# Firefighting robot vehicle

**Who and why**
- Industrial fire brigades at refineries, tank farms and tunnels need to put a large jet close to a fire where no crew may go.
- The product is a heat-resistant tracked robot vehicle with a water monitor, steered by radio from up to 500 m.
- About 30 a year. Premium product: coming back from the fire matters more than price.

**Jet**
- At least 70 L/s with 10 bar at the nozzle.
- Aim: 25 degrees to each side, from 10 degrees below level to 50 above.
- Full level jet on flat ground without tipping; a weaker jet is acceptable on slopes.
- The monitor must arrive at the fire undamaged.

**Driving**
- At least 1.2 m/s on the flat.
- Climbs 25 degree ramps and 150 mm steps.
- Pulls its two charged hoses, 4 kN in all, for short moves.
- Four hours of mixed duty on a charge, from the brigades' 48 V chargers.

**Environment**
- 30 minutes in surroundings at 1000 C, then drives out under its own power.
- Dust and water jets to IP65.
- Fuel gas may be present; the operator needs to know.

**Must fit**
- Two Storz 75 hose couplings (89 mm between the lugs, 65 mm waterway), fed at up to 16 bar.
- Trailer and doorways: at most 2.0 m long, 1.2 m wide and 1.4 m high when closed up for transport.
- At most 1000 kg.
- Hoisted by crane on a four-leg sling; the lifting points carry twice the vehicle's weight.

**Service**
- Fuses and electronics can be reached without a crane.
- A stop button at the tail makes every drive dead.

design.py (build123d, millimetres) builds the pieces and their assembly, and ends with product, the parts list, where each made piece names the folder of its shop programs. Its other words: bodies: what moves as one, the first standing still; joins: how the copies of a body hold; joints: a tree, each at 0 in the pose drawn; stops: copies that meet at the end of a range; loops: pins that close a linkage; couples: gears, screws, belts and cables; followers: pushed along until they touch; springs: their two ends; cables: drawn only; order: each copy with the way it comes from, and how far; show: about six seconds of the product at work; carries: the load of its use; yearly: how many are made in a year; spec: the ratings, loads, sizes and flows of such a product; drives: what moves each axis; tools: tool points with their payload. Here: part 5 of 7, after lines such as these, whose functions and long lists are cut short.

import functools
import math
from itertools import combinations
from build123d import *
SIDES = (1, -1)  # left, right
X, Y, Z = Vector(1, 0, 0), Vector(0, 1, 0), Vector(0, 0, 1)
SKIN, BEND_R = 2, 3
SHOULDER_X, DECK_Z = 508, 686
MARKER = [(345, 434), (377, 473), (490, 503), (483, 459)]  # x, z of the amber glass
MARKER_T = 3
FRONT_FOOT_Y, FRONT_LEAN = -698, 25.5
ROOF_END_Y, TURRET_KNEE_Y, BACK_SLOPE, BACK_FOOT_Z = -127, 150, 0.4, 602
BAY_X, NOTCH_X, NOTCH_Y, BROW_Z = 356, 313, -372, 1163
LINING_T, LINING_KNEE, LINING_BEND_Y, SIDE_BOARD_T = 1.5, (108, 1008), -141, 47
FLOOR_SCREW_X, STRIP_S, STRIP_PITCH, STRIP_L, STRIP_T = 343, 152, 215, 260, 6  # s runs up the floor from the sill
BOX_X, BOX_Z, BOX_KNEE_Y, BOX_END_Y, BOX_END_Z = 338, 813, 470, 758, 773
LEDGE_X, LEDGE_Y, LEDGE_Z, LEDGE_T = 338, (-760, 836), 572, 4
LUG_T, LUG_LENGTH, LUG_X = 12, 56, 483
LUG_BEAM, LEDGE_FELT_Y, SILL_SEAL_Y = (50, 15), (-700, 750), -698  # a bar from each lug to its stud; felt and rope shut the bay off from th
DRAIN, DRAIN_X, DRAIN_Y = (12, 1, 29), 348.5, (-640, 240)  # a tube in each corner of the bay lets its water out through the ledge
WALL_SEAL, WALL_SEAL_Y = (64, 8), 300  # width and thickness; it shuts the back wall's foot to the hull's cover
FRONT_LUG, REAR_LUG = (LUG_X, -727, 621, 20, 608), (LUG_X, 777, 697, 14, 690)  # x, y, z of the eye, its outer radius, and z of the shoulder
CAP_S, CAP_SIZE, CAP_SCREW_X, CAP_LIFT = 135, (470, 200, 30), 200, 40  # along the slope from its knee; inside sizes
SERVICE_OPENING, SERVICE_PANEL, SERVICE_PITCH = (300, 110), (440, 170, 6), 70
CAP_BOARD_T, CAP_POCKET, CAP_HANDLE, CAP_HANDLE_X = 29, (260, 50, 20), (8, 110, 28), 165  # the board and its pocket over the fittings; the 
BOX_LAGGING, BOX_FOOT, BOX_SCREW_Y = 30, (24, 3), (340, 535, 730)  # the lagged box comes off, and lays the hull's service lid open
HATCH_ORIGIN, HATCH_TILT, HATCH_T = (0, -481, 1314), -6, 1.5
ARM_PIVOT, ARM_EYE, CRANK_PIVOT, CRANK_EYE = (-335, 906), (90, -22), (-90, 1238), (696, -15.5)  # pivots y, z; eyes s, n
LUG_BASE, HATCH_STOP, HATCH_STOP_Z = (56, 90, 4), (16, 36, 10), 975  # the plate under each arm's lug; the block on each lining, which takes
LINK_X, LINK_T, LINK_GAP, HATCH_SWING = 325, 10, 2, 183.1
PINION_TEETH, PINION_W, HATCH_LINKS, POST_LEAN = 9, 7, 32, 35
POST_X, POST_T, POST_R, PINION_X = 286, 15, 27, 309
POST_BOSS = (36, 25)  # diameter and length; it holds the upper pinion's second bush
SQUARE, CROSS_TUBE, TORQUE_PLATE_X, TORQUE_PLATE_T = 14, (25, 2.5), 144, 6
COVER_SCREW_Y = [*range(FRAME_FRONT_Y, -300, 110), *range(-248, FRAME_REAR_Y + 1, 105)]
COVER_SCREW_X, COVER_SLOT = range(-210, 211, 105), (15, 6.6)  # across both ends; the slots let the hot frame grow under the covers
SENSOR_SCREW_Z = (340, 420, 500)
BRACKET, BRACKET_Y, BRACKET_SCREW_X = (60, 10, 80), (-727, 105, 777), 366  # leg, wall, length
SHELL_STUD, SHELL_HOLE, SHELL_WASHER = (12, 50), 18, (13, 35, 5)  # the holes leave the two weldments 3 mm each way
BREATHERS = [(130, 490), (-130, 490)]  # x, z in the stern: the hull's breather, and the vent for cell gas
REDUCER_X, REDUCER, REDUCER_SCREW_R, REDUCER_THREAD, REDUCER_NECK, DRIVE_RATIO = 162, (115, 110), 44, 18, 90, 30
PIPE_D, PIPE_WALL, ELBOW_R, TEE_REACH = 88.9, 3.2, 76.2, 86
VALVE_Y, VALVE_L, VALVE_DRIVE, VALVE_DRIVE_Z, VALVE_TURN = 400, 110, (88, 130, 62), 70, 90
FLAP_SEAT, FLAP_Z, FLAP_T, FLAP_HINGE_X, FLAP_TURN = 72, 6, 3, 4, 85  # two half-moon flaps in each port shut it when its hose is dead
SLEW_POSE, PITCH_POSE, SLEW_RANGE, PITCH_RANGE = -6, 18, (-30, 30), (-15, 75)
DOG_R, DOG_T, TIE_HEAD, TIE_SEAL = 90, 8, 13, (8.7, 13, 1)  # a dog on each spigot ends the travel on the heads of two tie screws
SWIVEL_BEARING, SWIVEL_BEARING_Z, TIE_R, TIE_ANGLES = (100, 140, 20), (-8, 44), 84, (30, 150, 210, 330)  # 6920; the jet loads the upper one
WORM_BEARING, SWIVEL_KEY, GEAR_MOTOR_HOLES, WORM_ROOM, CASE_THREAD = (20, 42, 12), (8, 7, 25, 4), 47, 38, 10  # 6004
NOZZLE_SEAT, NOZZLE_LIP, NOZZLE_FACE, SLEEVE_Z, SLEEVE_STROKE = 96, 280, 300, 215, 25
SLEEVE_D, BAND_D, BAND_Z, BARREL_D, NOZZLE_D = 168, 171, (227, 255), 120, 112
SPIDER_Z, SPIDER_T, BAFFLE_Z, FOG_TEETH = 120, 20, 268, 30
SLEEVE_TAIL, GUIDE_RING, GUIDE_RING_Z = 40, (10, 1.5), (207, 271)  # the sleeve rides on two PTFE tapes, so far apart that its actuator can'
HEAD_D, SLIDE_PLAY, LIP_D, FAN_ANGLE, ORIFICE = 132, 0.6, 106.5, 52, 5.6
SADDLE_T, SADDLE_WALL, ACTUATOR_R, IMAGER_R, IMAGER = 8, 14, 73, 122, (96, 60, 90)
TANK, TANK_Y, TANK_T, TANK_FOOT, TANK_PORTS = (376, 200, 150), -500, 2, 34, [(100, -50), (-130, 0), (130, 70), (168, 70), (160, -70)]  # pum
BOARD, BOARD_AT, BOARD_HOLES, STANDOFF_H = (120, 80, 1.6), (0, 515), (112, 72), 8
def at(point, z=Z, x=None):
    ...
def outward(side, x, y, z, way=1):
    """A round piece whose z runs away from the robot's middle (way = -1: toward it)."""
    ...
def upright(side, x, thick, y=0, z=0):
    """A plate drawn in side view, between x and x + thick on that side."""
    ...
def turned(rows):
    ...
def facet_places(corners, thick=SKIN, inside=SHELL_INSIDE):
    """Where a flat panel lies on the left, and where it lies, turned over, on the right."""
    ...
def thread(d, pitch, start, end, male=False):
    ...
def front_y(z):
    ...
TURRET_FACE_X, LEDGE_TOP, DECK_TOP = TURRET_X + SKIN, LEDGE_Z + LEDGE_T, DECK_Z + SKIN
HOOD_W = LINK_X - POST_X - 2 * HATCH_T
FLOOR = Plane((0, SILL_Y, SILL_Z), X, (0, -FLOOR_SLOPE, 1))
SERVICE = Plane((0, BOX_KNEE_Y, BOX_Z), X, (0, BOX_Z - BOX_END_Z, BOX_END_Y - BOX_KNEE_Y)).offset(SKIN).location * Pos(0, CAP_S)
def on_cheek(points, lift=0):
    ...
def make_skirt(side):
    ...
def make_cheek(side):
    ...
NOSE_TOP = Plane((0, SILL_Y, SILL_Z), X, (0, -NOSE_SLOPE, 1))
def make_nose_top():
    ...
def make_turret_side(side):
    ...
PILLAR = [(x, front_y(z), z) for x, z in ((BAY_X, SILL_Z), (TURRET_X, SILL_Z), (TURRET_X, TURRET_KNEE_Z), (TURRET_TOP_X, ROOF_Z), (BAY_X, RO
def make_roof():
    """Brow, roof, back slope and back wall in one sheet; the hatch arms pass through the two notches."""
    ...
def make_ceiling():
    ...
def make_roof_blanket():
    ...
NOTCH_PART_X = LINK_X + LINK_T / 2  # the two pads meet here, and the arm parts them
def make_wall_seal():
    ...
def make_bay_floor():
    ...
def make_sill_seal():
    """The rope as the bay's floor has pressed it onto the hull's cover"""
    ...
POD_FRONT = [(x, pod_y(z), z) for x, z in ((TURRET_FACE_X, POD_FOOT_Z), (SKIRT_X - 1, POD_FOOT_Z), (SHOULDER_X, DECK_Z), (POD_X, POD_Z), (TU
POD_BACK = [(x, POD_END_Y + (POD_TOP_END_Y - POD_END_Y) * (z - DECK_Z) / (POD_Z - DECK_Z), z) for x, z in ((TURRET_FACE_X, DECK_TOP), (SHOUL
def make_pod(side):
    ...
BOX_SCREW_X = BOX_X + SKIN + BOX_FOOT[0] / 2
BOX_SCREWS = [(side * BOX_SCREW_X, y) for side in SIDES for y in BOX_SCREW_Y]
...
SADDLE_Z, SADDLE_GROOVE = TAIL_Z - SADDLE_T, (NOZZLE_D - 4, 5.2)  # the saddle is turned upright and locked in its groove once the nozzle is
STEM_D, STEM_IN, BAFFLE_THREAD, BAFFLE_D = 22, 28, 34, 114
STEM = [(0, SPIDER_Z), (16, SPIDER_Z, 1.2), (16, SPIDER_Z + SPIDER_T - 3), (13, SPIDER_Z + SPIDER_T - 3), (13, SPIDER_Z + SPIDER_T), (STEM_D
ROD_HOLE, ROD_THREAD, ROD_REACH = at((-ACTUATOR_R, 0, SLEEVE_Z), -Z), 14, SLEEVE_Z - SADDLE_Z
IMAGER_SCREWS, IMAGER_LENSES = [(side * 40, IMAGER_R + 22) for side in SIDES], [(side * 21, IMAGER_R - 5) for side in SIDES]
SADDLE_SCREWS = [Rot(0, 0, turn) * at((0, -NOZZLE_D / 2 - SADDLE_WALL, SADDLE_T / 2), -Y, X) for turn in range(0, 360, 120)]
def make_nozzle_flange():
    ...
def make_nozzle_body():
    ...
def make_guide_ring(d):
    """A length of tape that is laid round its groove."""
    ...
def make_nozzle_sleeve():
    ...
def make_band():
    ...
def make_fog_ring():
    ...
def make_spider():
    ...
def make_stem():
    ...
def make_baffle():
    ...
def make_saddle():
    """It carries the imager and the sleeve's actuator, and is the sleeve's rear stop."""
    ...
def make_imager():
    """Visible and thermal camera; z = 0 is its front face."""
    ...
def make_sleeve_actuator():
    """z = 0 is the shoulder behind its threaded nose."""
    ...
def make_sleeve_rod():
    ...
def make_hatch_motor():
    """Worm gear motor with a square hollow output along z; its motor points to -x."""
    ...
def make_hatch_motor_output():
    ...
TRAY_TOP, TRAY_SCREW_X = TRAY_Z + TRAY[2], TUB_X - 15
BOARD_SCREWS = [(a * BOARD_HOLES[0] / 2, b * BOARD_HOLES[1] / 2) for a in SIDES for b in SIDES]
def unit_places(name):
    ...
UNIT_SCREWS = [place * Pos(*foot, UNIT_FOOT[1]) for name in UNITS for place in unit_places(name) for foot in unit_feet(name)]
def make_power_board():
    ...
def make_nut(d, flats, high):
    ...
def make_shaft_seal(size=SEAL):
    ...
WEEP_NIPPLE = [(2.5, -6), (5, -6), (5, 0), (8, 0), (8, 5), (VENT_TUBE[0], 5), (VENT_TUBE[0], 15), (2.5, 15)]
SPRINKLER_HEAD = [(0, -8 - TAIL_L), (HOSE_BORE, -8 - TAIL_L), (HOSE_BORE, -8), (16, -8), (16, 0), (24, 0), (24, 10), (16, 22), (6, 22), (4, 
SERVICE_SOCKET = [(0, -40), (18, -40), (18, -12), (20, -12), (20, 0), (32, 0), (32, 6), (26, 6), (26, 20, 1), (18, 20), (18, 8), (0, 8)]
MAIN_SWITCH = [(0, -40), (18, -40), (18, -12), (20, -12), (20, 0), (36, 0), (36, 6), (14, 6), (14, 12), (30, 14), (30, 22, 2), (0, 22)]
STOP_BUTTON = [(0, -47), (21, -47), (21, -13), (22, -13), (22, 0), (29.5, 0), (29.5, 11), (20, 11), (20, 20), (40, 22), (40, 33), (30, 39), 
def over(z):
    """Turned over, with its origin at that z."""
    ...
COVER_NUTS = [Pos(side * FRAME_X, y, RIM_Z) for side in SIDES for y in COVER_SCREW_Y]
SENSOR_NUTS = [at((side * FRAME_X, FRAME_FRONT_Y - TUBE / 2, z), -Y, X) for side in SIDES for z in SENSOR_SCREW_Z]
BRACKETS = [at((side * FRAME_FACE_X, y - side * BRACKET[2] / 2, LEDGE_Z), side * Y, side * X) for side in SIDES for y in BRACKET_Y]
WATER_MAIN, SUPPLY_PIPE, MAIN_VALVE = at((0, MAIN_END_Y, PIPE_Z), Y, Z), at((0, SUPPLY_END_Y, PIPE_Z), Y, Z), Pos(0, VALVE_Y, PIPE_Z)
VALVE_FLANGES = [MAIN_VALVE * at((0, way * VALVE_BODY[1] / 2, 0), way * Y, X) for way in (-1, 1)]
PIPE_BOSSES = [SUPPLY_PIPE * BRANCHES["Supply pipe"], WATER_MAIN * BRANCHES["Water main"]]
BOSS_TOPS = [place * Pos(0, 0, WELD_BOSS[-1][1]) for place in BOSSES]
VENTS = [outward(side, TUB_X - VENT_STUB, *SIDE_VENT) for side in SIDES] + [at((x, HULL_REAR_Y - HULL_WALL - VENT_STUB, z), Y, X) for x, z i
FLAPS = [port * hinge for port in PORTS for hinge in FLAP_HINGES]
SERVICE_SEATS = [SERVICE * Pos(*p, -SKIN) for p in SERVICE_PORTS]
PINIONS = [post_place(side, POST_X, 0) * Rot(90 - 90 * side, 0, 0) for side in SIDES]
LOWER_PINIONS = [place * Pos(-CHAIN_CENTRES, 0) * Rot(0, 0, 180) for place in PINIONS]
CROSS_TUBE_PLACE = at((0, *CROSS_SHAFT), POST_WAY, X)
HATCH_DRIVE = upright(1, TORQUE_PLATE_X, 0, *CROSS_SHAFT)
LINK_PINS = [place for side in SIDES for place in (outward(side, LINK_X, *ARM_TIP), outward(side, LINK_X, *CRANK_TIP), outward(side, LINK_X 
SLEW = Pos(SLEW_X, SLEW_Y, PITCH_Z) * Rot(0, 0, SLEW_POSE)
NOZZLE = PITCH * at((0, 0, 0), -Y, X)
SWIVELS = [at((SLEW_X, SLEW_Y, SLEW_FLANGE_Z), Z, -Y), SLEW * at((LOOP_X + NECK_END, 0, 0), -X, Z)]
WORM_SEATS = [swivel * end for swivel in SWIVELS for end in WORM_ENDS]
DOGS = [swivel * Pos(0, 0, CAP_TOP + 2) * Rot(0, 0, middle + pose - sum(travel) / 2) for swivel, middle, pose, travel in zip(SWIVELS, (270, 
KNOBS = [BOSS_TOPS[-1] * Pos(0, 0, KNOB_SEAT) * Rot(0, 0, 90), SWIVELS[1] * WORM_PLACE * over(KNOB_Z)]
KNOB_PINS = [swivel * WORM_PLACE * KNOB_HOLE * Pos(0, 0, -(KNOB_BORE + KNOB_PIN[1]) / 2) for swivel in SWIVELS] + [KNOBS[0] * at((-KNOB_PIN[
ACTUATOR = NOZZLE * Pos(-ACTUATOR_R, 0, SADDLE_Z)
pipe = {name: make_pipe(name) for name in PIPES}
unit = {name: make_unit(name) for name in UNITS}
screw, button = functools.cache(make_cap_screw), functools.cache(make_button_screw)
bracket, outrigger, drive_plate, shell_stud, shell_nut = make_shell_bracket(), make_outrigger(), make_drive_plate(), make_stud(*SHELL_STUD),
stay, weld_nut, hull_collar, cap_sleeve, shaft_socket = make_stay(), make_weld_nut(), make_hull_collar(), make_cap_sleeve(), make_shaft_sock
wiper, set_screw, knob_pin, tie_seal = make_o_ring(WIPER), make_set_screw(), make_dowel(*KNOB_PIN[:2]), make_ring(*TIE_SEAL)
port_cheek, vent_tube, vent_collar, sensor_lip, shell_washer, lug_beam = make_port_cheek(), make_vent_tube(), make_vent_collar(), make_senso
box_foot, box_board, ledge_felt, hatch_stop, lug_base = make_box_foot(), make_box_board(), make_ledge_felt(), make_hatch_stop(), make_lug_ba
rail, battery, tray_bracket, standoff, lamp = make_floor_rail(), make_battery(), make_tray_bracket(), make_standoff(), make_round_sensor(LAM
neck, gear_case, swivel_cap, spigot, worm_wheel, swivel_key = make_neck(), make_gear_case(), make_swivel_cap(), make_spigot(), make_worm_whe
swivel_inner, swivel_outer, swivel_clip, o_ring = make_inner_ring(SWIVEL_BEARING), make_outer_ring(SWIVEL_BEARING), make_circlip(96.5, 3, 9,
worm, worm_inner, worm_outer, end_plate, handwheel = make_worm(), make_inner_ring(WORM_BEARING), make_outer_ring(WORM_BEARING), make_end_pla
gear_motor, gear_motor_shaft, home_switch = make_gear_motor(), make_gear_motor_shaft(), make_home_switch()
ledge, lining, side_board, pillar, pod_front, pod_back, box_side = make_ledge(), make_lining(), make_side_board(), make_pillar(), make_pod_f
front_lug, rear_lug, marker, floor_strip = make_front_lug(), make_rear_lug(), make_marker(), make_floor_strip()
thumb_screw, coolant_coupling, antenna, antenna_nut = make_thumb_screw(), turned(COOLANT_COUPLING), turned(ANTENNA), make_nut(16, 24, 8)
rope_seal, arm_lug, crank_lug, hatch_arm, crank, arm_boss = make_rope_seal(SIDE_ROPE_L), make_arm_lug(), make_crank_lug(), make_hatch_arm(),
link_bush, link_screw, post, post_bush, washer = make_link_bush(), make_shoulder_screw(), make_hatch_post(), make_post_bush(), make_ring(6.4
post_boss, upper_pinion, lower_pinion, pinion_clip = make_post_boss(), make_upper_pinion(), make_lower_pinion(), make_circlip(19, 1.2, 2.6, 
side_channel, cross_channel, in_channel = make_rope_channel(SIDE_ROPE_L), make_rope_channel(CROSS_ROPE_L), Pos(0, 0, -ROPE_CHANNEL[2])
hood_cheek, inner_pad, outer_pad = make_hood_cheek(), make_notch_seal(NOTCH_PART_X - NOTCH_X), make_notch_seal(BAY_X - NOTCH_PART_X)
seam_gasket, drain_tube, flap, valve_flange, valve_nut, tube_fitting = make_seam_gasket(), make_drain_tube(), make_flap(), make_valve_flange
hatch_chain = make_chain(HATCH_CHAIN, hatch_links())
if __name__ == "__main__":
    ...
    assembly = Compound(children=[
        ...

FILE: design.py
        *[place * unit["Converter"] for place in unit_places("Converter")],  # Converter
        *[place * unit["Controller"] for place in unit_places("Controller")],  # Controller
        *[place * unit["Axis driver"] for place in unit_places("Axis driver")],  # Axis driver
        *[place * unit["Axis contactor"] for place in unit_places("Axis contactor")],  # Axis contactor
        *[place * unit["Radio"] for place in unit_places("Radio")],  # Radio
        *[place * unit["Gas sensor"] for place in unit_places("Gas sensor")],  # Gas sensor
        *[place * unit["Tilt sensor"] for place in unit_places("Tilt sensor")],  # Tilt sensor
        *[place * screw(5, 10) for place in UNIT_SCREWS],  # Unit screw
        *[Pos(*BOARD_AT, TRAY_TOP) * Pos(*p) * standoff for p in BOARD_SCREWS],  # Standoff
        Pos(*BOARD_AT, TRAY_TOP + STANDOFF_H) * make_power_board(),  # Power board-1
        *[Pos(*BOARD_AT, TRAY_TOP + STANDOFF_H) * Pos(*p, BOARD[2]) * screw(3, 6) for p in BOARD_SCREWS],  # Board screw

        *[place * neck for place in SWIVELS],  # Neck
        *[place * gear_case for place in SWIVELS],  # Gear case
        *[place * swivel_cap for place in SWIVELS],  # Swivel cap
        *[place * Pos(*p, CAP_TOP) * tie_seal for place in SWIVELS for p in TIE_SCREWS],  # Tie seal
        *[place * Pos(*p, CAP_TOP + TIE_SEAL[2]) * screw(8, 90) for place in SWIVELS for p in TIE_SCREWS],  # Tie screw
        SWIVELS[0] * WEEP_HOLE * turned(WEEP_NIPPLE),  # Weep nipple-1
        DOGS[0] * make_dog(SLEW_RANGE),  # Slew dog-1
        DOGS[1] * make_dog(PITCH_RANGE),  # Pitch dog-1
        *[place * spigot for place in SWIVELS],  # Spigot
        *[place * worm_wheel for place in SWIVELS],  # Worm wheel
        *[place * key_place(SWIVEL_KEY, SWIVEL_BEARING[0], WORM_Z) * swivel_key for place in SWIVELS],  # Swivel key
        *[place * Pos(0, 0, z) * swivel_outer for place in SWIVELS for z in SWIVEL_BEARING_Z],  # Swivel bearing outer
        *[place * Pos(0, 0, z) * swivel_inner for place in SWIVELS for z in SWIVEL_BEARING_Z],  # Swivel bearing inner
        *[place * Pos(0, 0, CLIP_TOP - 3.05) * swivel_clip for place in SWIVELS],  # Swivel circlip
        *[place * o_ring for place in (*(swivel * Pos(0, 0, z) for swivel in SWIVELS for z in O_RING_Z), NOZZLE * Pos(0, 0, NOZZLE_SEAT + O_GROOVE[1] / 2))],  # O-ring
        *[place * Pos(0, 0, WIPER_Z) * wiper for place in SWIVELS],  # Wiper ring
        *[place * HOME_FLAG * Pos(0, 0, -0.1) * set_screw for place in SWIVELS],  # Home flag
        *[place * WORM_PLACE * worm for place in SWIVELS],  # Worm
        *[place * Pos(0, 0, -WORM_BEARING[2]) * worm_outer for place in WORM_SEATS],  # Worm bearing outer
        *[place * Pos(0, 0, -WORM_BEARING[2]) * worm_inner for place in WORM_SEATS],  # Worm bearing inner
        *[place * gear_motor for place in WORM_SEATS[::2]],  # Gear motor
        *[place * gear_motor_shaft for place in WORM_SEATS[::2]],  # Gear motor shaft
        WORM_SEATS[3] * end_plate,  # End plate-1
        WORM_SEATS[3] * over(END_PLATE_T) * make_shaft_seal(WORM_SEAL),  # Worm seal-1
        WORM_SEATS[1] * make_bevel_case(),  # Bevel gearbox-1
        WORM_SEATS[1] * make_bevel_input(),  # Bevel gearbox input-1
        WORM_SEATS[1] * BEVEL_OUTPUT * make_bevel_output(),  # Bevel gearbox output-1
        BOSS_TOPS[-1] * make_feed_through(),  # Feed-through-1
        BOSS_TOPS[-1] * make_spindle(),  # Feed-through spindle-1
        *[place * Pos(*p, UNIT_FLANGE_T) * screw(4, 12) for place in WORM_SEATS[:3] for p in GEAR_MOTOR_SCREWS],  # Worm screw
        *[WORM_SEATS[3] * Pos(*p, END_PLATE_T) * screw(4, 16) for p in GEAR_MOTOR_SCREWS],  # End plate screw
        *[place * handwheel for place in KNOBS],  # Handwheel
        *[place * knob_pin for place in KNOB_PINS],  # Handwheel pin
        *[place * HOME_SWITCH * home_switch for place in SWIVELS],  # Home switch
        SLEW * at((ELBOW_R, 0, -2 * ELBOW_R), X) * pipe["Loop pipe"],  # Loop pipe-1
        NOZZLE * make_nozzle_flange(),  # Nozzle flange-1
        NOZZLE * make_nozzle_body(),  # Nozzle body-1
        NOZZLE * Pos(0, 0, SPIDER_Z) * make_spider(),  # Spider-1
        NOZZLE * make_stem(),  # Stem-1
        NOZZLE * make_baffle(),  # Baffle-1
        NOZZLE * make_nozzle_sleeve(),  # Nozzle sleeve-1
        NOZZLE * make_band(),  # Nozzle band-1
        NOZZLE * make_fog_ring(),  # Fog ring-1
        NOZZLE * Pos(0, 0, SADDLE_Z) * make_saddle(),  # Saddle-1
        *[NOZZLE * Pos(0, 0, SADDLE_Z) * place * set_screw for place in SADDLE_SCREWS],  # Saddle screw
        NOZZLE * Pos(0, 0, GUIDE_RING_Z[0]) * make_guide_ring(BARREL_D),  # Barrel ring-1
        NOZZLE * Pos(0, 0, GUIDE_RING_Z[1]) * make_guide_ring(HEAD_D),  # Head ring-1
        NOZZLE * Pos(0, 0, SADDLE_Z) * make_imager(),  # Imager-1
        *[NOZZLE * Pos(*p, TAIL_Z) * screw(5, 16) for p in IMAGER_SCREWS],  # Imager screw
        ACTUATOR * make_sleeve_actuator(),  # Sleeve actuator-1
        ACTUATOR * make_sleeve_rod(),  # Sleeve actuator rod-1

        *[place * ledge for place in (Pos(0, 0, LEDGE_Z), at((0, 0, LEDGE_TOP), -Z, -X))],  # Ledge
        *[Pos(side * BRACKET_SCREW_X, y, LEDGE_TOP + (y != BRACKET_Y[1]) * LUG_BEAM[1]) * shell_stud for side in SIDES for y in BRACKET_Y],  # Shell stud
        *[place * BRACKET_HOLE * shell_washer for place in BRACKETS],  # Shell washer
        *[at((side * BRACKET_SCREW_X, y, LEDGE_TOP), Z, side * X) * lug_beam for side in SIDES for y in BRACKET_Y[::2]],  # Lug beam
        *[place * ledge_felt for place in (Pos(0, 0, LEDGE_TOP), at((0, 0, PAN_TOP), -Z, -X))],  # Ledge felt
        *[Pos(side * DRAIN_X, y, PAN_TOP - 1 - DRAIN[2]) * drain_tube for side in SIDES for y in DRAIN_Y],  # Drain tube
        Pos(0, WALL_SEAL_Y, BACK_FOOT_Z + LINING_T - WALL_SEAL[1]) * make_wall_seal(),  # Wall seal-1
        BOX_SEAL_PLACE * make_box_seal(),  # Box seal-1

        *[upright(side, NOTCH_X, NOTCH_PART_X - NOTCH_X) * inner_pad for side in SIDES],  # Inner notch seal
        *[upright(side, NOTCH_PART_X, BAY_X - NOTCH_PART_X) * outer_pad for side in SIDES],  # Outer notch seal
        Location() * make_sill_seal(),  # Sill seal-1
        *[place * BRACKET_HOLE * Pos(0, 0, SHELL_WASHER[2]) * shell_nut for place in BRACKETS],  # Shell nut
        Location() * make_skirt(1),  # Left skirt-1
        Location() * make_skirt(-1),  # Right skirt-1
        Location() * make_cheek(1),  # Left cheek-1
        Location() * make_cheek(-1),  # Right cheek-1
        NOSE_TOP.location * make_nose_top(),  # Nose top-1
        *[place * marker for place in facet_places(on_cheek(MARKER, SKIN), MARKER_T)],  # Marker
        *[upright(side, FRONT_LUG[0] - LUG_T / 2, LUG_T, FRONT_LUG[1], LEDGE_TOP) * front_lug for side in SIDES],  # Front lug
        *[upright(side, REAR_LUG[0] - LUG_T / 2, LUG_T, REAR_LUG[1], LEDGE_TOP) * rear_lug for side in SIDES],  # Rear lug
        Location() * make_turret_side(1),  # Left turret side-1
        Location() * make_turret_side(-1),  # Right turret side-1
        *[place * pillar for place in facet_places(PILLAR)],  # Pillar
        Location() * make_roof(),  # Roof-1
        Location() * make_roof_blanket(),  # Roof blanket-1
        Location() * make_ceiling(),  # Ceiling-1
        *[upright(side, BAY_X, LINING_T) * lining for side in SIDES],  # Lining
        *[upright(side, BAY_X + LINING_T, SIDE_BOARD_T) * side_board for side in SIDES],  # Turret board
        *[FLOOR.location * Pos(side * FLOOR_SCREW_X, STRIP_S, -STRIP_T) * floor_strip for side in SIDES],  # Floor strip
        FLOOR.location * make_bay_floor(),  # Bay floor-1
        *[FLOOR.location * Pos(side * FLOOR_SCREW_X, STRIP_S + way * STRIP_PITCH / 2, SKIN) * button(6, 8) for side in SIDES for way in SIDES],  # Floor screw
        Location() * make_pod(1),  # Left pod-1
        Location() * make_pod(-1),  # Right pod-1
        *[place * pod_front for place in facet_places(POD_FRONT)],  # Pod front
        *[place * pod_back for place in facet_places(POD_BACK)],  # Pod back
        Pos(0, 0, DECK_Z) * make_deck(),  # Deck-1
        Location() * make_tail(),  # Tail-1
        Location() * make_box_top(),  # Box top-1
        *[upright(side, BOX_X, SKIN) * box_side for side in SIDES],  # Box side
        *[Pos(side * BOX_SCREW_X, BOX_SCREW_Y[1], DECK_TOP) * box_foot for side in SIDES],  # Box foot
        *[Pos(*p, DECK_TOP) * weld_nut for p in BOX_SCREWS],  # Deck nut
        *[Pos(*p, DECK_TOP + BOX_FOOT[1]) * button(6, 12) for p in BOX_SCREWS],  # Box screw
        *[upright(side, BOX_X - BOX_LAGGING, BOX_LAGGING) * box_board for side in SIDES],  # Box board
        Location() * make_box_blanket(),  # Box blanket-1
        SERVICE * Pos(0, 0, -SKIN - SERVICE_PANEL[2]) * make_service_panel(),  # Service panel-1
        SERVICE * make_service_cap(),  # Service cap-1
        *[SERVICE * Pos(side * CAP_SCREW_X, 0, -SKIN) * cap_sleeve for side in SIDES],  # Cap sleeve
        SERVICE * Pos(0, 0, CAP_SIZE[2]) * make_cap_board(),  # Cap board-1
        SERVICE * Pos(CAP_HANDLE_X, 0, CAP_SIZE[2] + SKIN) * make_cap_handle(),  # Cap handle-1
        *[SERVICE * Pos(side * CAP_SCREW_X, 0, CAP_SIZE[2] + SKIN) * thumb_screw for side in SIDES],  # Thumb screw
        SERVICE_SEATS[0] * turned(SERVICE_SOCKET),  # Charging socket-1
        SERVICE_SEATS[1] * turned(MAIN_SWITCH),  # Main switch-1
        *[place * coolant_coupling for place in SERVICE_SEATS[2:]],  # Coolant coupling
        STOP_PLACE * turned(STOP_BUTTON),  # Stop button-1
        STOP_PLACE * over(-SKIN) * make_nut(22, 27, 6),  # Stop button nut-1
        *[place * antenna for place in ANTENNA_PLACES],  # Antenna
        *[place * over(-SKIN) * antenna_nut for place in ANTENNA_PLACES],  # Antenna nut

        HATCH * make_hatch_skin(),  # Hatch skin-1
        HATCH * make_hatch_liner(),  # Hatch liner-1
        HATCH * make_hatch_board(),  # Hatch board-1
        HATCH * make_hatch_cheek(1),  # Left hatch cheek-1
        HATCH * make_hatch_cheek(-1),  # Right hatch cheek-1
        *[place * in_channel * rope_seal for place in ROPES[:2]],  # Rope seal
        ROPES[2] * in_channel * make_rope_seal(CROSS_ROPE_L),  # Brow seal-1
        ROPES[3] * in_channel * make_heel_seal(),  # Heel seal-1
        *[place * side_channel for place in ROPES[:2]],  # Side rope channel
        *[place * cross_channel for place in ROPES[2:]],  # Cross rope channel
        *[HATCH * upright(side, HATCH_LUG_X, LINK_T, *ARM_EYE) * arm_lug for side in SIDES],  # Arm lug
        *[HATCH * Pos(side * HATCH_LUG_X, ARM_EYE[0], -LUG_BASE[2]) * lug_base for side in SIDES],  # Lug base
        *[upright(side, BAY_X - HATCH_STOP[2], HATCH_STOP[2], front_y(HATCH_STOP_Z) + 1, HATCH_STOP_Z) * Rot(0, 0, -FRONT_LEAN) * hatch_stop for side in SIDES],  # Hatch stop
        *[HATCH * upright(side, HATCH_LUG_X, LINK_T, *CRANK_EYE) * crank_lug for side in SIDES],  # Crank lug
        *[upright(side, LINK_X, LINK_T, *ARM_PIVOT) * hatch_arm for side in SIDES],  # Hatch arm
        *[upright(side, LINK_X, LINK_T, *CRANK_PIVOT) * Rot(0, 0, CRANK_ANGLE) * crank for side in SIDES],  # Crank
        *[outward(side, BAY_X, *ARM_PIVOT, -1) * arm_boss for side in SIDES],  # Arm boss
        *[place * link_bush for place in LINK_PINS],  # Link bush
        *[place * Pos(0, 0, -LINK_GAP) * link_screw for place in LINK_PINS],  # Link screw
        *[post_place(side, POST_X, POST_T) * post for side in SIDES],  # Hatch post
        *[place * over(0) * post_boss for place in PINIONS],  # Post boss
        *[place * post_bush for place in [p * over(POST_T) for p in PINIONS + LOWER_PINIONS] + [p * Pos(0, 0, -POST_BOSS[1]) for p in PINIONS]],  # Post bush
        *[place * upper_pinion for place in PINIONS],  # Upper pinion
        *[place * lower_pinion for place in LOWER_PINIONS],  # Lower pinion
        *[place * Pos(0, 0, -1.25) * pinion_clip for place in [p * Pos(0, 0, UPPER_CLIP_Z) for p in PINIONS] + LOWER_PINIONS],  # Pinion circlip
        *[place * Pos(0, 0, CRANK_SEAT_Z + LINK_T) * washer for place in PINIONS],  # Crank washer
        *[place * Pos(0, 0, CRANK_SEAT_Z + LINK_T + 1.6) * screw(6, 12) for place in PINIONS],  # Crank screw
        *[place * Pos(0, 0, PINION_TEETH_Z + PINION_W / 2) * hatch_chain for place in PINIONS],  # Hatch chain
        post_place(1, POST_X, 0) * make_hood(1),  # Left hood-1
        post_place(-1, POST_X, 0) * make_hood(-1),  # Right hood-1
        *[post_place(side, POST_X + HOOD_W, HATCH_T) * hood_cheek for side in SIDES],  # Hood cheek
        *[post_place(side, POST_X, POST_T) * HOOD_SCREW * Pos(0, 0, HATCH_T) * button(5, 10) for side in SIDES],  # Hood screw
        CROSS_TUBE_PLACE * Pos(-CROSS_TUBE_L / 2, 0, 0) * make_cross_shaft(),  # Cross shaft-1
        *[CROSS_TUBE_PLACE * at((side * CROSS_TUBE_L / 2, 0, 0), side * X, Y) * shaft_socket for side in SIDES],  # Shaft socket
        HATCH_DRIVE * make_torque_plate(),  # Torque plate-1
        HATCH_DRIVE * Pos(0, 0, TORQUE_PLATE_T) * make_hatch_motor(),  # Hatch motor-1
        HATCH_DRIVE * Pos(0, 0, TORQUE_PLATE_T) * Rot(0, 0, -POST_LEAN) * make_hatch_motor_output(),  # Hatch motor output-1
        *[HATCH_DRIVE * Pos(*p) * over(0) * screw(8, 16) for p in HATCH_MOTOR_SCREWS],  # Hatch motor screw
        HATCH_DRIVE * Pos(*SPRINKLER) * over(0) * turned(SPRINKLER_HEAD),  # Sprinkler head-1
    ])


# ================================================================ the product

def of(name, n=1, each=1, after=0):
    """The copies of a piece that belong to the n-th unit, where every unit has that many."""
    return [f"{name}-{after + (n - 1) * each + k + 1}" for k in range(each)]


def nth(n, *names):
    return [f"{name}-{n}" for name in names]


def every(name, count):
    return of(name, 1, count)


def xyz(place):
    return [round(v, 4) for v in (place.position if isinstance(place, Location) else Vector(place))]


def way_of(place):
    return Plane(place).z_dir


def made(material, finish, *names, **more):
    return {name: {"folder": name.lower().replace(" ", "_"), "material": material, "finish": finish, **more} for name in names}


def bought(item, *names, **more):
    return {name: {"bought": item, **more} for name in names}


def lagging(form, thick, where, name, grams):
    """Water would collapse bare microporous silica, so every panel comes cut to size, with its holes, and sealed all over."""
    return bought(f"hydrophobic microporous {form} {thick} mm, 1000 C, sealed in 0.05 stainless foil, {where}", name, grams=grams, finish=BRIGHT, material="microporous silica ceramic")


def along_z(d, pitch, start, end, male=False):
    return [thread(d, pitch, (0, 0, start), (0, 0, end), male)]


STEEL, BRIGHT, RED, BLACK, GREY, CREAM = "stainless steel 304", "stainless steel", "#b0101a paint", "#17181a paint", "#7d8380 paint", "#d9d8c0 paint"
ANODISED = "#17181a hard anodised"
LAGGING = dict(finish="white ceramic", material="microporous silica ceramic")
DRY_BRONZE = dict(finish="phosphor bronze", material="phosphor bronze")
GRAPHITE, FELT = dict(finish="#303030 plastic", material="graphite felt"), dict(finish="#1c1c1c plastic", material="ceramic fibre felt")
SPONGE = dict(finish="#b5502f rubber", material="silicone foam")
MOTOR = "water-cooled AC servo motor 48 V 3 kW, 3000 rpm, 9.5 N m, 130 frame, with thermistor, 24 V spring brake 20 N m and 17-bit encoder"
HATCH_MOTOR = "self-locking worm gear motor 24 V 250 W, 4 rpm, 220 N m, square hollow shaft, with end switches"
GEARBOX = "right-angle planetary gearbox 30:1, 35 mm hollow output, 600 N m, shaft mounted"
MAIN_VALVE_ITEM = "butterfly valve DN80, 16 bar, stainless, sandwich body, with 24 V 40 W spring-return actuator, 40 N m, 5 s"
COUPLING = "Storz 75 hose coupling with weld end, twin non-return flaps with 3 mm bleed holes and vented blank cap, 16 bar, stainless"
BEVEL_BOX, FEED_THROUGH = "bevel gearbox 1:1, 5 N m, 56 flange, slotted shafts", "sealed rotary feed-through M16 x 1.5, 10 mm spindle with tang, stainless, IP67"

PIECES = {
    **made(STEEL, BLACK, *TUBES, "Shell bracket", "Pivot plate", "Outrigger", "Stay", "Weld nut", "Hull collar", "Drive plate", "Swing arm", "Arm hub", "Fork leg", "Outer fork leg", "Fork back", "Hull skin", "Hull side", "Hull rim", "Sensor plate"),
    **made(STEEL, BLACK, "Front cover plate", "Front cover pan", "Rear cover plate", "Rear cover pan", "Cable duct", "Lid frame", "Service lid", "Port housing", "Port cheek", "Bearing housing", "Housing flange"),
    **made(STEEL, BRIGHT, "Pivot pin", "Roller pin", "Strut head pin", "Wheel axle", "Strut foot pin", "Strut rod", "Strut sleeve", "Spring seat", "Idler axle", "Axle cap", "Pivot cap", "Slide rod"),
    **made(STEEL, BRIGHT, "Wheel hub", "Wheel disc", "Wheel rim", "Idler disc", "Carrier roller", "Gland", "Bearing spacer", "Drive shaft", "Sprocket hub", "Sprocket"),
    **made(STEEL, BRIGHT, "Tub", "Tub side", "Torque arm", "Torque pad", "Torque pin", "Vent tube", "Vent collar", "Bridge", "Floor rail", "Tray bracket", "Tank trough", "Tank lid", "Supply pipe", "Water main", "Riser", "Port pipe", "Weld boss"),
    **made(STEEL, "blackened steel", "Track shoe"),
    **made(STEEL, GREY, "Sprocket cover", "Lining", "Floor strip", "Hatch liner", "Side rope channel", "Cross rope channel", "Lug base", "Arm boss", "Torque plate"),
    **made("spring steel", BLACK, "Spring", "Rear spring"),
    **made(STEEL, BLACK, "Recoil spring"),
    **made("phosphor bronze", "phosphor bronze", "Link bush", "Worm wheel"),
    **made("aluminium 5052-H32", "aluminium", "Tray", "Cooling tube"),
    **made("silicone", "#b5502f rubber", "Sensor lip", "Lid gasket"),
    **made("FR4", "green plastic", "Power board"),
    **made(STEEL, BLACK, "Neck", "Swivel cap", "Spigot", "Slew dog", "Pitch dog", "End plate", "Loop pipe", "Saddle"),
    **made(STEEL, BRIGHT, "Worm"),
    **made(STEEL, BLACK, "Nozzle flange", threads=along_z(100, 2, *NOZZLE_THREAD[::-1], True)),
    **made(STEEL, BRIGHT, "Spider", threads=along_z(16, 2, 0, SPIDER_T)),
    **made(STEEL, BRIGHT, "Stem", threads=along_z(16, 2, STEM[1][1], STEM[2][1], True) + along_z(16, 2, STEM[-2][1], STEM[-3][1], True)),
    **made("aluminium 6061-T6", BLACK, "Gear case"),
    **made("aluminium 6061-T6", ANODISED, "Nozzle sleeve"),
    **made("aluminium 6061-T6", ANODISED, "Nozzle body", threads=along_z(100, 2, *NOZZLE_THREAD)),
    **made("aluminium 6061-T6", BLACK, "Baffle", threads=along_z(16, 2, BAFFLE_Z, BAFFLE_Z + STEM_IN)),
    **made("aluminium 6061-T6", "aluminium", "Nozzle band", "Fog ring"),
    **made(STEEL, RED, "Ledge", "Drain tube", "Lug beam", "Left skirt", "Right skirt", "Left cheek", "Right cheek", "Nose top", "Front lug", "Rear lug", "Left turret side", "Right turret side", "Pillar", "Roof"),
    **made(STEEL, RED, "Left pod", "Right pod", "Pod front", "Pod back", "Deck", "Tail", "Box top", "Box side", "Box foot", "Service panel", "Service cap", "Cap sleeve", "Hatch skin", "Left hatch cheek", "Right hatch cheek"),
    **made(STEEL, RED, "Deck nut", folder="weld_nut"),
    **made(STEEL, CREAM, "Bay floor"),
    **made(STEEL, BLACK, "Ceiling", "Arm lug", "Crank lug", "Hatch arm", "Crank", "Hatch post", "Post boss", "Hatch stop", "Left hood", "Right hood", "Hood cheek", "Cross shaft", "Shaft socket"),
    **made("stainless steel 420", BRIGHT, "Upper pinion", "Lower pinion"),

    **lagging("slatted panel", 40, "hull", "Hull blanket", 10200),
    **lagging("slatted panel", 50, "roof", "Roof blanket", 11000),
    **lagging("board", 40, "hull side", "Hull side board", 5500),
    **lagging("board", 38, "front cover", "Front cover board", 2400),
    **lagging("board", 38, "rear cover", "Rear cover board", 6300),
    **lagging("board", 47, "turret side", "Turret board", 6000),
    **lagging("board", 60, "hatch", "Hatch board", 8800),
    **lagging("board", 40, "between the ports", "Port plug", 210),
    **lagging("board", 29, "service cap", "Cap board", 640),
    **lagging("board", 30, "box side", "Box board", 760),
    **lagging("slatted panel", 30, "box", "Box blanket", 2700),
    **bought("weld-on bow handle 8 x 110, stainless", "Cap handle", grams=60, finish=BLACK, material=STEEL),
    **bought("microporous pipe shell 47 x 58, 110 long", "Shaft insulation", grams=30, **LAGGING),
    **bought("ceramic fibre rope seal 28 x 8, laid in 1100 C cement", "Rope seal", "Brow seal", grams=100, **FELT),
    **bought("ceramic fibre tadpole seal 28 x 8 with an 11 mm bulb, laid in 1100 C cement", "Heel seal", grams=130, **FELT),
    **bought("ceramic fibre felt pad 17 mm in woven wire cloth, 1260 C, cut to size", "Inner notch seal", grams=20, **FELT),
    **bought("ceramic fibre felt pad 26 mm in woven wire cloth, 1260 C, cut to size", "Outer notch seal", grams=30, **FELT),
    **bought("ceramic fibre rope seal 28 x 14, laid in 1100 C cement", "Sill seal", grams=120, **FELT),
    **bought("ceramic fibre felt strip 55 x 22, 1260 C, self-adhesive", "Ledge felt", grams=280, **FELT),
    **bought("hollow seal 12 x 8.5, graphite foil on a knitted nickel-alloy spring core, 2 N/mm at 30%, 650 C, endless", "Cover gasket", grams=260, **GRAPHITE),
    **bought("graphite felt strip 20 x 5 in graphite foil, 650 C, laid in 1100 C cement", "Box seal", grams=25, **GRAPHITE),
    **bought("expanded graphite sheet 3 mm, 650 C, cut to size", "Sensor packing", grams=210, **GRAPHITE),
    **bought("split cable transit seal for a 56 bore, 20 long, for six leads, silicone, IP67", "Turret transit", grams=52, finish="#b5502f rubber", material="silicone"),
    **bought("split cable transit seal for a 56 bore, 20 long, for eight leads, silicone, IP67", "Service transit", grams=58, finish="#b5502f rubber", material="silicone"),
    **bought("closed-cell silicone foam strip 43 x 6, 250 C, self-adhesive", "Seam gasket", grams=60, **SPONGE),
    **bought("closed-cell silicone foam strip 64 x 8, 250 C, self-adhesive", "Wall seal", grams=110, **SPONGE),
    **bought("amber prismatic glass reflector, 3 mm", "Marker", grams=35, finish="#d99a1c plastic", material="glass"),
    **bought("graphite packing ring, 9 x 10 section, for a 40 mm shaft", "Graphite packing", grams=18, **GRAPHITE),
    **bought("rotary shaft seal 40 x 62 x 7, type A, fkm", "Shaft seal", grams=27, finish="black rubber", material="rubber FKM"),
    **bought("rotary shaft seal 14 x 30 x 7, type A, fkm", "Worm seal", grams=7, finish="black rubber", material="rubber FKM"),
    **bought("ORING 95x3", "O-ring", material="rubber FKM"),
    **bought("ORING 104x3", "Wiper ring", material="rubber FKM"),
    **bought("deep groove ball bearing 6008, 40 x 68 x 15, high-temperature", "Drive bearing outer", "Drive bearing inner", grams=95, finish=BRIGHT),
    **bought("deep groove ball bearing 6920, 100 x 140 x 20, 41 kN", "Swivel bearing outer", "Swivel bearing inner", grams=410, finish=BRIGHT),
    **bought("BEARING 6004", "Worm bearing outer", "Worm bearing inner"),
    **bought("graphite-plugged bronze bush, flanged, 30 x 36 x 25, runs dry", "Bush", grams=80, **DRY_BRONZE),
    **bought("graphite-plugged bronze bush, flanged, 20 x 25 x 15, runs dry", "Post bush", grams=30, **DRY_BRONZE),
    **bought("graphite-plugged bronze bush, flanged, 40 x 48 x 25, runs dry", "Pivot bush", grams=135, **DRY_BRONZE),
    **bought("graphite-plugged bronze bush 20 x 28 x 40, runs dry", "Guide bush", grams=95, **DRY_BRONZE),
    **bought("graphite-plugged bronze bush 20 x 25 x 28, runs dry", "Eye bush", grams=39, **DRY_BRONZE),
    **bought("graphite-plugged bronze bush 30 x 36 x 15, runs dry", "Slide bush", grams=37, **DRY_BRONZE),
    **bought("all-metal cushion of pressed stainless wire felt, 19.5 x 40 x 22, 6 kN at 8 mm, 550 C", "Buffer", grams=50, finish=BRIGHT, material="wire felt"),
    **bought("roller chain C2060H, hardened steel, zinc flake, 6.3 kN allowable, 94 pitches with a connecting link, wide K1 attachments on the outer links", "Track chain", grams=7400, finish="blackened steel"),
    **bought("roller chain 08B-1, simplex, 32 pitches", "Hatch chain", grams=280, finish="blackened steel"),
    **bought("parallel key DIN6885 A 10 x 8 x 50, steel C45", "Drive key", grams=30, finish="steel"),
    **bought("parallel key DIN6885 A 10 x 8 x 100, steel C45", "Reducer key", grams=61, finish="steel"),
    **bought("rubber-metal bush 25 x 45 x 40, steel sleeves, 8 kN", "Torque bush", grams=210, finish="steel"),
    **bought("parallel key DIN6885 A 8 x 7 x 25, steel C45", "Swivel key", grams=10, finish="steel"),
    **bought("shaft circlip DIN 471 20 x 1.2, groove 19 x 1.3", "Strut circlip", "Pinion circlip", grams=1.3, finish="blackened steel", material="spring steel"),
    **bought("shaft circlip DIN 471 35 x 1.5, groove 33 x 1.6", "Reducer circlip", grams=4, finish="blackened steel", material="spring steel"),
    **bought("shaft circlip DIN 471 40 x 1.75, groove 37.5 x 1.85, stainless", "Seat circlip", grams=6, finish=BRIGHT, material="stainless spring steel 301"),
    **bought("shaft circlip DIN 471 100 x 3, groove 96.5 x 3.15", "Swivel circlip", grams=51, finish="blackened steel", material="spring steel"),
    **bought("shoulder screw 12 x 12, M10, ISO 7379, thread shortened to 10", "Link screw", grams=32, finish="blackened steel", threads=along_z(10, 1.5, 0, -10, True)),
    **bought("knurled thumb screw DIN 653 M6 x 40, stainless", "Thumb screw", grams=30, finish=BRIGHT, threads=along_z(6, 1, -20, -40, True)),
    **bought("large or penny washer ISO7093 M6, 18 x 1.6, zinc steel", "Crank washer", grams=3, finish="zinc steel"),
    **bought("board spacer M3 x 8, male-female, brass", "Standoff", grams=2, finish="brass", threads=along_z(3, 0.5, 0, -6, True) + along_z(3, 0.5, STANDOFF_H, 2)),
    # Every screw and nut goes in with high-temperature thread-locker, which isn't listed
    **bought("ISO10642 M10x25", "Axle screw"),
    **bought("ISO10642 M6x12", "Shoe screw"),
    **bought("ISO4762 M10x25", "Flange screw", "Reducer screw"),
    **bought("ISO4762 M8x90", "Tie screw", "Valve screw"),
    **bought("ISO4032 M8", "Valve nut"),
    **bought("ISO4762 M8x25", "Track motor screw"),
    **bought("ISO4762 M8x16", "Hatch motor screw"),
    **bought("ROD M12x50", "Shell stud"),
    **bought("ISO4032 M12", "Shell nut"),
    **bought("clamping washer DIN 6340 M12, 13 x 35 x 5, stainless", "Shell washer", grams=32, finish=BRIGHT),
    **bought("ISO4762 M6x12", "Battery screw", "Tray screw", "Crank screw", "Cover screw", "Lid screw"),
    **bought("ISO4762 M6x10", "Tank screw"),
    **bought("ISO4762 M5x16", "Gland screw", "Imager screw"),
    **bought("ISO4762 M5x10", "Unit screw", "Exchanger screw"),
    **bought("ISO4762 M4x16", "End plate screw"),
    **bought("ISO4762 M4x12", "Worm screw"),
    **bought("ISO4762 M3x6", "Board screw"),
    **bought("ISO7380 M6x12", "Sensor plate screw", "Box screw"),
    **bought("ISO7380 M6x8", "Floor screw"),
    **bought("ISO7380 M5x12", "Sprocket cover screw"),
    **bought("ISO7380 M5x10", "Sensor screw", "Hood screw"),
    **bought("ISO4026 M5x16", "Saddle screw", "Home flag"),
    **bought("ISO2338 3x20", "Handwheel pin"),
    **bought("ISO2338 8x32", "Rebound pin"),
    **bought("ROD M16x170", "Tension stud"),
    **bought("ISO4032 M16", "Tension nut"),
    **bought("ISO4035 M16x1.5", "Antenna nut"),
    **bought("panel nut M22 x 1", "Stop button nut", grams=8, finish="zinc steel", threads=along_z(22, 1, 0, 6)),

    **bought(MOTOR, "Track motor", grams=7500, finish=BLACK),
    **bought(MOTOR, "Track motor rotor", grams=3500, finish="steel"),
    **bought(MOTOR, "Track motor brake", grams=1900, finish=BLACK),
    **bought(MOTOR, "Track motor encoder", grams=400, finish=BLACK),
    **bought(GEARBOX, "Reducer", grams=9500, finish=GREY, threads=[thread(8, 1.25, (x, -REDUCER_NECK, z), (x, 15 - REDUCER_NECK, z)) for x, z in MOTOR_SCREWS] + [thread(10, 1.5, xyz(hole), xyz(hole * Pos(0, 0, -REDUCER_THREAD))) for hole in REDUCER_HOLES]),
    **bought(GEARBOX, "Reducer output", grams=2300, finish="steel"),
    **bought(GEARBOX, "Reducer input", grams=160, finish="steel"),
    **bought("planetary gear motor 24 V 150 W, 220 rpm, 5 N m, with absolute encoder, IP67", "Gear motor", grams=1500, finish=BLACK),
    **bought("planetary gear motor 24 V 150 W, 220 rpm, 5 N m, with absolute encoder, IP67", "Gear motor shaft", grams=30, finish="steel"),
    **bought(HATCH_MOTOR, "Hatch motor", grams=5800, finish=BLACK, threads=[thread(8, 1.25, (*p, 0), (*p, 14)) for p in HATCH_MOTOR_SCREWS]),
    **bought(HATCH_MOTOR, "Hatch motor output", grams=800, finish="steel"),
    **bought("linear actuator 24 V 10 W, 500 N, 25 mm stroke, IP67", "Sleeve actuator", grams=280, finish=BLACK, threads=along_z(16, 1.5, 0, SADDLE_T - 0.5, True)),
    **bought("linear actuator 24 V 10 W, 500 N, 25 mm stroke, IP67", "Sleeve actuator rod", grams=25, finish=BRIGHT, threads=along_z(6, 1, ROD_REACH, ROD_REACH + 10, True)),
    **bought("star knob DIN 6336, 50 mm, 10 mm bore, cross-drilled, stainless", "Handwheel", grams=170, finish=BLACK, material=STEEL),
    **bought(BEVEL_BOX, "Bevel gearbox", grams=420, finish=BLACK),
    **bought(BEVEL_BOX, "Bevel gearbox input", grams=135, finish="steel"),
    **bought(BEVEL_BOX, "Bevel gearbox output", grams=49, finish="steel"),
    **bought(FEED_THROUGH, "Feed-through", grams=50, finish=BRIGHT, threads=along_z(16, 1.5, 0, -14, True)),
    **bought(FEED_THROUGH, "Feed-through spindle", grams=65, finish=BRIGHT),
    **bought("bonded seal washer M8, 8.7 x 13 x 1, stainless with FKM lip", "Tie seal", grams=0.5, finish=BRIGHT),
    **bought("PTFE guide tape 10 x 1.5, cut for a 120 mm bore", "Barrel ring", grams=12, finish="#6b5a45 plastic", material="PTFE", flexible=True),
    **bought("PTFE guide tape 10 x 1.5, cut for a 132 mm bore", "Head ring", grams=13, finish="#6b5a45 plastic", material="PTFE", flexible=True),
    **bought("inductive proximity switch M12, ferrous only, range 2.5 mm, 24 V, IP67", "Home switch", grams=25, finish=BRIGHT, threads=along_z(12, 1, 0, -HOME_REACH, True)),
    **bought("dual visible and thermal camera 12 V 8 W, IP67", "Imager", grams=800, finish=BLACK, threads=[thread(5, 0.8, (*p, 0), (*p, -10)) for p in IMAGER_SCREWS]),
    **bought("heat-proof camera 12 V 6 W with quartz window", "Camera", grams=900, finish=BLACK),
    **bought("heat-proof LED lamp 24 V 20 W with quartz window", "Lamp", grams=500, finish=BRIGHT),
    **bought("millimetre-wave radar 77 GHz, 12 V 5 W, with ceramic radome", "Radar", grams=1100, finish=BLACK),
    **bought("ceramic-sheathed antenna, M16 stud", "Antenna", grams=90, finish="black plastic", threads=along_z(16, 1.5, 0, -18, True)),
    **bought("heat-proof metal emergency stop button 22 mm, 40 mm head, twist release, 2 NC", "Stop button", grams=130, finish="red paint", threads=along_z(22, 1, 0, -13, True)),
    **bought("heat-proof metal key main switch 60 V 20 A, M20, IP67", "Main switch", grams=120, finish=BRIGHT, threads=along_z(20, 1.5, 0, -12, True)),
    **bought("charging socket 60 V 30 A, M20, IP67", "Charging socket", grams=70, finish=BRIGHT, threads=along_z(20, 1.5, 0, -12, True)),
    **bought("self-sealing coolant coupling, M20 bulkhead, with 8 mm hose tail", "Coolant coupling", grams=90, finish="brass", threads=along_z(20, 1.5, 0, -12, True)),
    **bought("LiFePO4 battery 24 V 120 Ah with protection board and thermistor", "Battery", grams=27000, finish="#24406e paint"),
    **bought("servo driver 48 V, 75 A, 200 A peak, CAN, with brake output", "Servo driver", grams=1500, finish="aluminium"),
    **bought("DC contactor 400 A, 24 V coil, with precharge", "Contactor", grams=450, finish="black plastic"),
    **bought("fuse box 80 V: 250 A main fuse, 40 A for charging, 30 A for the axis driver, 20 A for control, with a minus bar", "Main fuse", grams=260, finish="black plastic"),
    **bought("DC converter 48 V to 24 V 20 A and 12 V 5 A", "Converter", grams=700, finish="aluminium"),
    **bought("vehicle controller 24 V, CAN, with video inputs", "Controller", grams=550, finish="aluminium"),
    **bought("five-channel DC motor driver, 48 V in, 24 V 20 A a channel, CAN", "Axis driver", grams=420, finish="aluminium"),
    **bought("DC contactor 50 A, 24 V 5 W coil", "Axis contactor", grams=140, finish="black plastic"),
    **bought("video and data radio 12 V 15 W, 1000 m", "Radio", grams=350, finish="aluminium"),
    **bought("pumped gas sensor for CO, CH4, H2S and H2, 12 V, with water trap, flame arresters and 6 mm ports", "Gas sensor", grams=160, finish="aluminium"),
    **bought("two-axis tilt sensor 24 V, CAN", "Tilt sensor", grams=40, finish="aluminium"),
    **bought("pressure transmitter 0 to 16 bar, 24 V, M16 x 1.5, stainless", "Pressure sensor", grams=120, finish=BRIGHT, threads=along_z(16, 1.5, 0, -14, True)),
    **bought("brazed plate heat exchanger, 10 plates, 150 W/K, 25 bar, stainless, with feet and four 8 mm hose tails", "Heat exchanger", grams=1100, finish=BRIGHT),
    **bought("hooded breather M16 x 1.5, sintered stainless, flame-arresting, IP65", "Breather", grams=60, finish=BRIGHT, threads=along_z(16, 1.5, 0, -14, True)),
    **bought("battery gas vent M16 x 1.5, opens at 3 kPa, stainless, flame-arresting, IP67", "Burst vent", grams=60, finish=BRIGHT, threads=along_z(16, 1.5, 0, -14, True)),
    **bought("self-priming coolant pump 24 V 20 W, M16 foot with dip tube, 8 mm hose tail", "Coolant pump", grams=420, finish="black plastic", threads=along_z(16, 1.5, 0, -14, True)),
    **bought("solenoid valve 24 V 8 W, 16 bar, M16, 8 mm hose tail", "Sprinkler valve", grams=380, finish="brass", threads=along_z(16, 1.5, 0, -14, True)),
    **bought("relief and vacuum valve 0.2 bar, M16, 6 mm hose tail", "Relief valve", grams=110, finish="brass", threads=along_z(16, 1.5, 0, -14, True)),
    **bought("push-in rubber grommet 9 x 14, for a 4 mm wall", "Grommet", grams=1, finish="black rubber", material="rubber EPDM"),
    **bought("hose nipple 6 mm, M5, stainless", "Weep nipple", grams=4, finish=BRIGHT, threads=along_z(5, 0.8, 0, -6, True)),
    **bought(MAIN_VALVE_ITEM, "Main valve", grams=4800, finish=GREY, material=STEEL),
    **bought(MAIN_VALVE_ITEM, "Main valve disc", grams=550, finish=BRIGHT, material=STEEL),
    **bought("weld-neck flange DN80 for a sandwich valve, 110 square, with O-ring, stainless 304", "Valve flange", grams=850, finish=BRIGHT, material=STEEL),
    **bought("hose tail 8 mm, M16 x 1.5, stainless", "Hose tail", grams=45, finish=BRIGHT, threads=along_z(16, 1.5, 0, -14, True)),
    **bought("hose tail 8 mm, M16 x 1.5, with 150 mm dip tube, stainless", "Dip tube", grams=75, finish=BRIGHT, threads=along_z(16, 1.5, 0, -14, True)),
    **bought("crimp fitting for 12 mm tube, with 8 mm hose tail, aluminium", "Tube fitting", grams=12, finish="aluminium", material="aluminium 6061-T6"),
    **bought("mist nozzle M16 x 1.5, 6 L/min at 10 bar, with 8 mm hose tail, stainless", "Sprinkler head", grams=70, finish=BRIGHT, threads=along_z(16, 1.5, 0, -8, True)),
    **bought("butt-weld elbow DN80, 90 degrees, short radius, stainless 304", "Elbow", grams=820, finish=BLACK, material=STEEL),
    **bought("butt-weld elbow DN80, 45 degrees, short radius, stainless 304", "Half elbow", grams=410, finish=BRIGHT, material=STEEL),
    **bought("butt-weld tee DN80, stainless 304", "Tee", grams=1550, finish=BRIGHT, material=STEEL),

    **bought(COUPLING, "Hose coupling", grams=1200, finish=BRIGHT, material=STEEL),
    **bought(COUPLING, "Non-return flap", grams=60, finish=BRIGHT, material=STEEL),
    **bought(COUPLING, "Hose cap", grams=700, finish=BRIGHT, material=STEEL),
}

BODIES, JOINS, JOINTS, STOPS, LOOPS, COUPLES, FOLLOWERS, SPRINGS, DRIVEN = {"frame": []}, [], [], [], [], [], [], [], []
HANDS = {1: "left", 2: "right"}


def join(kind, first, *others):
    JOINS.extend([first, other, kind] for other in others)


def joint(name, on, copies, place, axis=X, kind="hinge", **more):
    """A joint, and the body of the same name that it moves."""
    BODIES[name] = copies
    JOINTS.append({"name": name, "type": kind, "on": on, "moves": name, "at": xyz(place), "axis": xyz(axis), **more})


def put(copies, way=Z, travel=100, **more):
    return {"put": copies if isinstance(copies, list) else [copies], "from": xyz(way), "travel": travel, **more}


def group(name, first, *steps):
    return {"group": name, "steps": [{"put": first if isinstance(first, list) else [first]}, *steps]}


def wound(copies):
    return {"put": copies, "in_place": "wound"}


def wheel_copies(n):
    return nth(n, "Wheel hub") + of("Wheel disc", n, 2) + of("Wheel rim", n, 2) + of("Bush", n, 2)


def wheel_steps(n, out, idler_disc=None):
    hub, *discs, inner_rim, outer_rim, inner_bush, outer_bush = wheel_copies(n)
    join("weld", hub, *discs, *([idler_disc] if idler_disc else []))
    join("weld", discs[0], inner_rim)
    join("weld", discs[1], outer_rim)
    join("press", hub, inner_bush, outer_bush)
    middle = [put(idler_disc, out, 60)] if idler_disc else []
    return group(f"wheel {n}", hub, *middle, put(discs[0], -out, 30), put(discs[1], out, 30), put(inner_rim, -out, 40), put(outer_rim, out, 40), put(inner_bush, -out, 40), put(outer_bush, out, 40))


def capped(n, out, cap=None):
    return [put(cap or f"Axle cap-{n}", out, 40), put(f"Axle screw-{n}", out, 50)]


# ---- The frame is welded in a jig, and the insulated hull is built up inside it
ORDER = [{"put": ["Bottom rail-1"]}, put(every("Cross tube", 4), -X, 40), put("Bottom rail-2", -X, 40), put(every("Bow tube", 2), -Y, 60), put(every("Front post", 2), Z, 60)]
ORDER += [put(every("Tall post", 6) + every("Idler post", 4) + every("Brace", 10), Z, 60), put(every("Mid rail", 2), Z, 220), put(every("Roller post", 2) + every("Upper brace", 2), Z, 60)]
ORDER += [put(every("Top rail", 2), Z, 60), put(["Cross tube-5", "End rail-1"], -Y, 60), put("End rail-2", Y, 60)]
for n, side in enumerate(SIDES, 1):
    bottom, mid, top, bow, front, roller_post, upper_brace = nth(n, "Bottom rail", "Mid rail", "Top rail", "Bow tube", "Front post", "Roller post", "Upper brace")
    tall, idler_posts, braces = of("Tall post", n, 3), of("Idler post", n, 2), of("Brace", n, 5)
    outriggers, stays, (collar, drive_plate, roller_pin) = of("Outrigger", n, 2), of("Stay", n, 2), nth(n, "Hull collar", "Drive plate", "Roller pin")
    end_nuts = of("Weld nut", n, len(COVER_SCREW_X), len(COVER_NUTS + SENSOR_NUTS))
    cover_nuts, sensor_nuts = of("Weld nut", n, len(COVER_SCREW_Y)), of("Weld nut", n, len(SENSOR_SCREW_Z), len(COVER_NUTS))
    join("weld", bottom, bow, *idler_posts, *tall, *braces, *every("Cross tube", 4), *of("Pivot pin", n, 4), *of("Pivot plate", n, 4))
    JOINS += [[plate, pin, "weld"] for plate, pin in zip(of("Pivot plate", n, 4), of("Pivot pin", n, 4))]
    join("weld", mid, front, tall[0], *idler_posts, roller_post, upper_brace, *braces, *of("Strut head pin", n, 4), f"Hull side-{n}")
    join("weld", top, front, roller_post, upper_brace, *tall, *every("End rail", 2), *of("Shell bracket", n, 3), *cover_nuts, f"Hull side-{n}")
    join("weld", front, bow, "Cross tube-5", *sensor_nuts)
    join("weld", f"End rail-{n}", *end_nuts)
    for outrigger, idler_post in zip(outriggers, idler_posts):
        join("weld", outrigger, idler_post, *stays)
    join("weld", drive_plate, *tall[:2], collar)
    join("weld", roller_post, roller_pin)
    join("weld", f"Hull side-{n}", "Hull skin-1", collar, f"Vent collar-{n}")
    join("glue", f"Hull side-{n}", f"Hull side board-{n}")
    join("weld", f"Tub side-{n}", "Tub-1", "Hull rim-1", "Bridge-1", f"Torque pad-{n}", *of("Tray bracket", n, 2))
    join("weld", f"Torque pad-{n}", f"Torque pin-{n}", "Tub-1")
    ORDER += [group(f"{HANDS[n]} outrigger", outriggers[0], put(stays, Y, 30), put(outriggers[1], Y, 30))]
    ORDER += [put(cover_nuts + end_nuts, Z, 20), put(sensor_nuts, -Y, 20), put([drive_plate, roller_pin] + of("Pivot pin", n, 4) + of("Strut head pin", n, 4) + of("Shell bracket", n, 3), side * X, 60)]
    ORDER += [put(of("Pivot plate", n, 4), side * X, 120), put(f"@{HANDS[n]} outrigger", side * X, 60), put(collar, -side * X, 40)]
join("weld", "Hull skin-1", *every("Cross tube", 3), *every("End rail", 2))
join("weld", "Hull rim-1", *every("Top rail", 2), *every("End rail", 2))
join("weld", "Tub-1", *every("Floor rail", 6))
STERN_BOSSES = of("Weld boss", 1, len(BREATHERS), len(PIPE_BOSSES + TANK_PORTS))
join("weld", "Hull skin-1", "Vent collar-3", "Vent collar-4", *STERN_BOSSES)
for n in range(1, len(VENTS) + 1):
    join("weld", *nth(n, "Vent collar", "Vent tube"))
join("glue", "Hull skin-1", "Sensor packing-1", "Port plug-1")
join("glue", "Tub-1", "Sensor lip-1")
join("glue", "Hull rim-1", "Cover gasket-1")
ORDER += [put(copies, Z, 400) for copies in ("Hull skin-1", every("Hull side", 2), "Hull blanket-1", every("Hull side board", 2), "Tub-1", every("Tub side", 2))] + [put("Port plug-1", -Y, 60)]

# ---- Fire water
# The main valve lets the controller give water only where the jet is clear. From the tilt sensor, the pitch encoder and the pressure sensor it works out
# the jet's overturning moment, and throttles to three quarters of the righting one: a level jet pushes with 3600 N on the flat, 2400 N on a 10 degree
# up-slope and 1400 N on 20 degrees. Shut, the valve keeps the sprinkler under pressure.
join("weld", "Tee-1", "Elbow-1", "Elbow-2", "Supply pipe-1")
join("weld", "Supply pipe-1", "Valve flange-2", "Weld boss-1")
join("weld", "Water main-1", "Valve flange-1", "Half elbow-1", "Weld boss-2")
join("weld", "Elbow-3", "Half elbow-1", "Riser-1")
join("weld", "Neck-1", "Riser-1", "Bridge-1")
for n in HANDS:
    join("weld", f"Port pipe-{n}", f"Elbow-{n}", f"Hose coupling-{n}", "Hull skin-1", "Port housing-1")
    join("weld", f"Port cheek-{n}", "Port housing-1", "Hull skin-1")
FLAP_JOINTS = [[f"{hand} flap {k}" for k in (1, 2)] for hand in HANDS.values()]
for n, (name, place) in enumerate(zip(sum(FLAP_JOINTS, []), FLAPS), 1):
    joint(name, "frame", [f"Non-return flap-{n}"], place, Plane(place).y_dir, range=[0, FLAP_TURN], holds_by="load")
    STOPS.append({"joint": name, "at": 0, "between": [f"Non-return flap-{n}", f"Hose coupling-{(n + 1) // 2}"]})
joint("valve", "frame", ["Main valve disc-1"], MAIN_VALVE, Z, range=[0, VALVE_TURN])
DRIVEN.append({"joint": "valve", "by": nth(1, "Main valve", "Main valve disc"), "rated": 40, "peak": 50, "speed": 18})
ORDER += [
    group("inlet", "Tee-1", put("Supply pipe-1", -Y), put("Weld boss-1"), put("Valve flange-2", -Y), put("Elbow-1", X), put("Elbow-2", -X), put(every("Port pipe", 2), Y)),
    group("pipework", "Neck-1", put("Riser-1", -Z), put("Bridge-1", -Z, 160), put("Grommet-1", -Y, 20), {"put": ["Weep nipple-1"], "path": [[-8, 0, 0], [0, 0, -120]]}, put("Elbow-3", -Z), put("Half elbow-1", -JOG_WAY), put("Water main-1", Y),
          put("Weld boss-2"), put("Valve flange-1", Y), put(nth(1, "Main valve", "Main valve disc"), Y), put("@inlet", Y),
          *[{"put": [f"Valve {name}-{n}"], "path": [xyz(way_of(flange) * reach), xyz(X * math.copysign(HULL_X, p[0]))]}
            for name, flange, reach in (("screw", VALVE_FLANGES[1], 95), ("nut", VALVE_FLANGES[0], 20)) for n, p in enumerate(VALVE_SCREWS, 1)]),
    {"put": ["@pipework"], "path": [[0, -95, 0], [0, 0, 350]]},
    put(every("Torque pad", 2) + every("Floor rail", 6), Z, 350), put("Torque pin-1", -X, 60), put("Torque pin-2", X, 60), put(every("Tray bracket", 4), Z, 350), put("Hull rim-1", Z, 40),
    *[put(copy, way_of(place), 90) for n, place in enumerate(VENTS, 1) for copy in nth(n, "Vent tube", "Vent collar")], put("Port housing-1", Y, 60), put(every("Port cheek", 2), Y, 60),
    *[put(nth(n, "Hose coupling", "Hose cap") + of("Non-return flap", n, 2), Y, 60) for n in HANDS], put(STERN_BOSSES, Y, 30), put(["Breather-1", "Burst vent-1"], Y, 30),
    put("Sensor packing-1", -Y, 50), {"put": ["Sensor lip-1"], "path": [[0, 20, 0], [0, 0, 240]]}, put("Cover gasket-1", Z, 20),
]
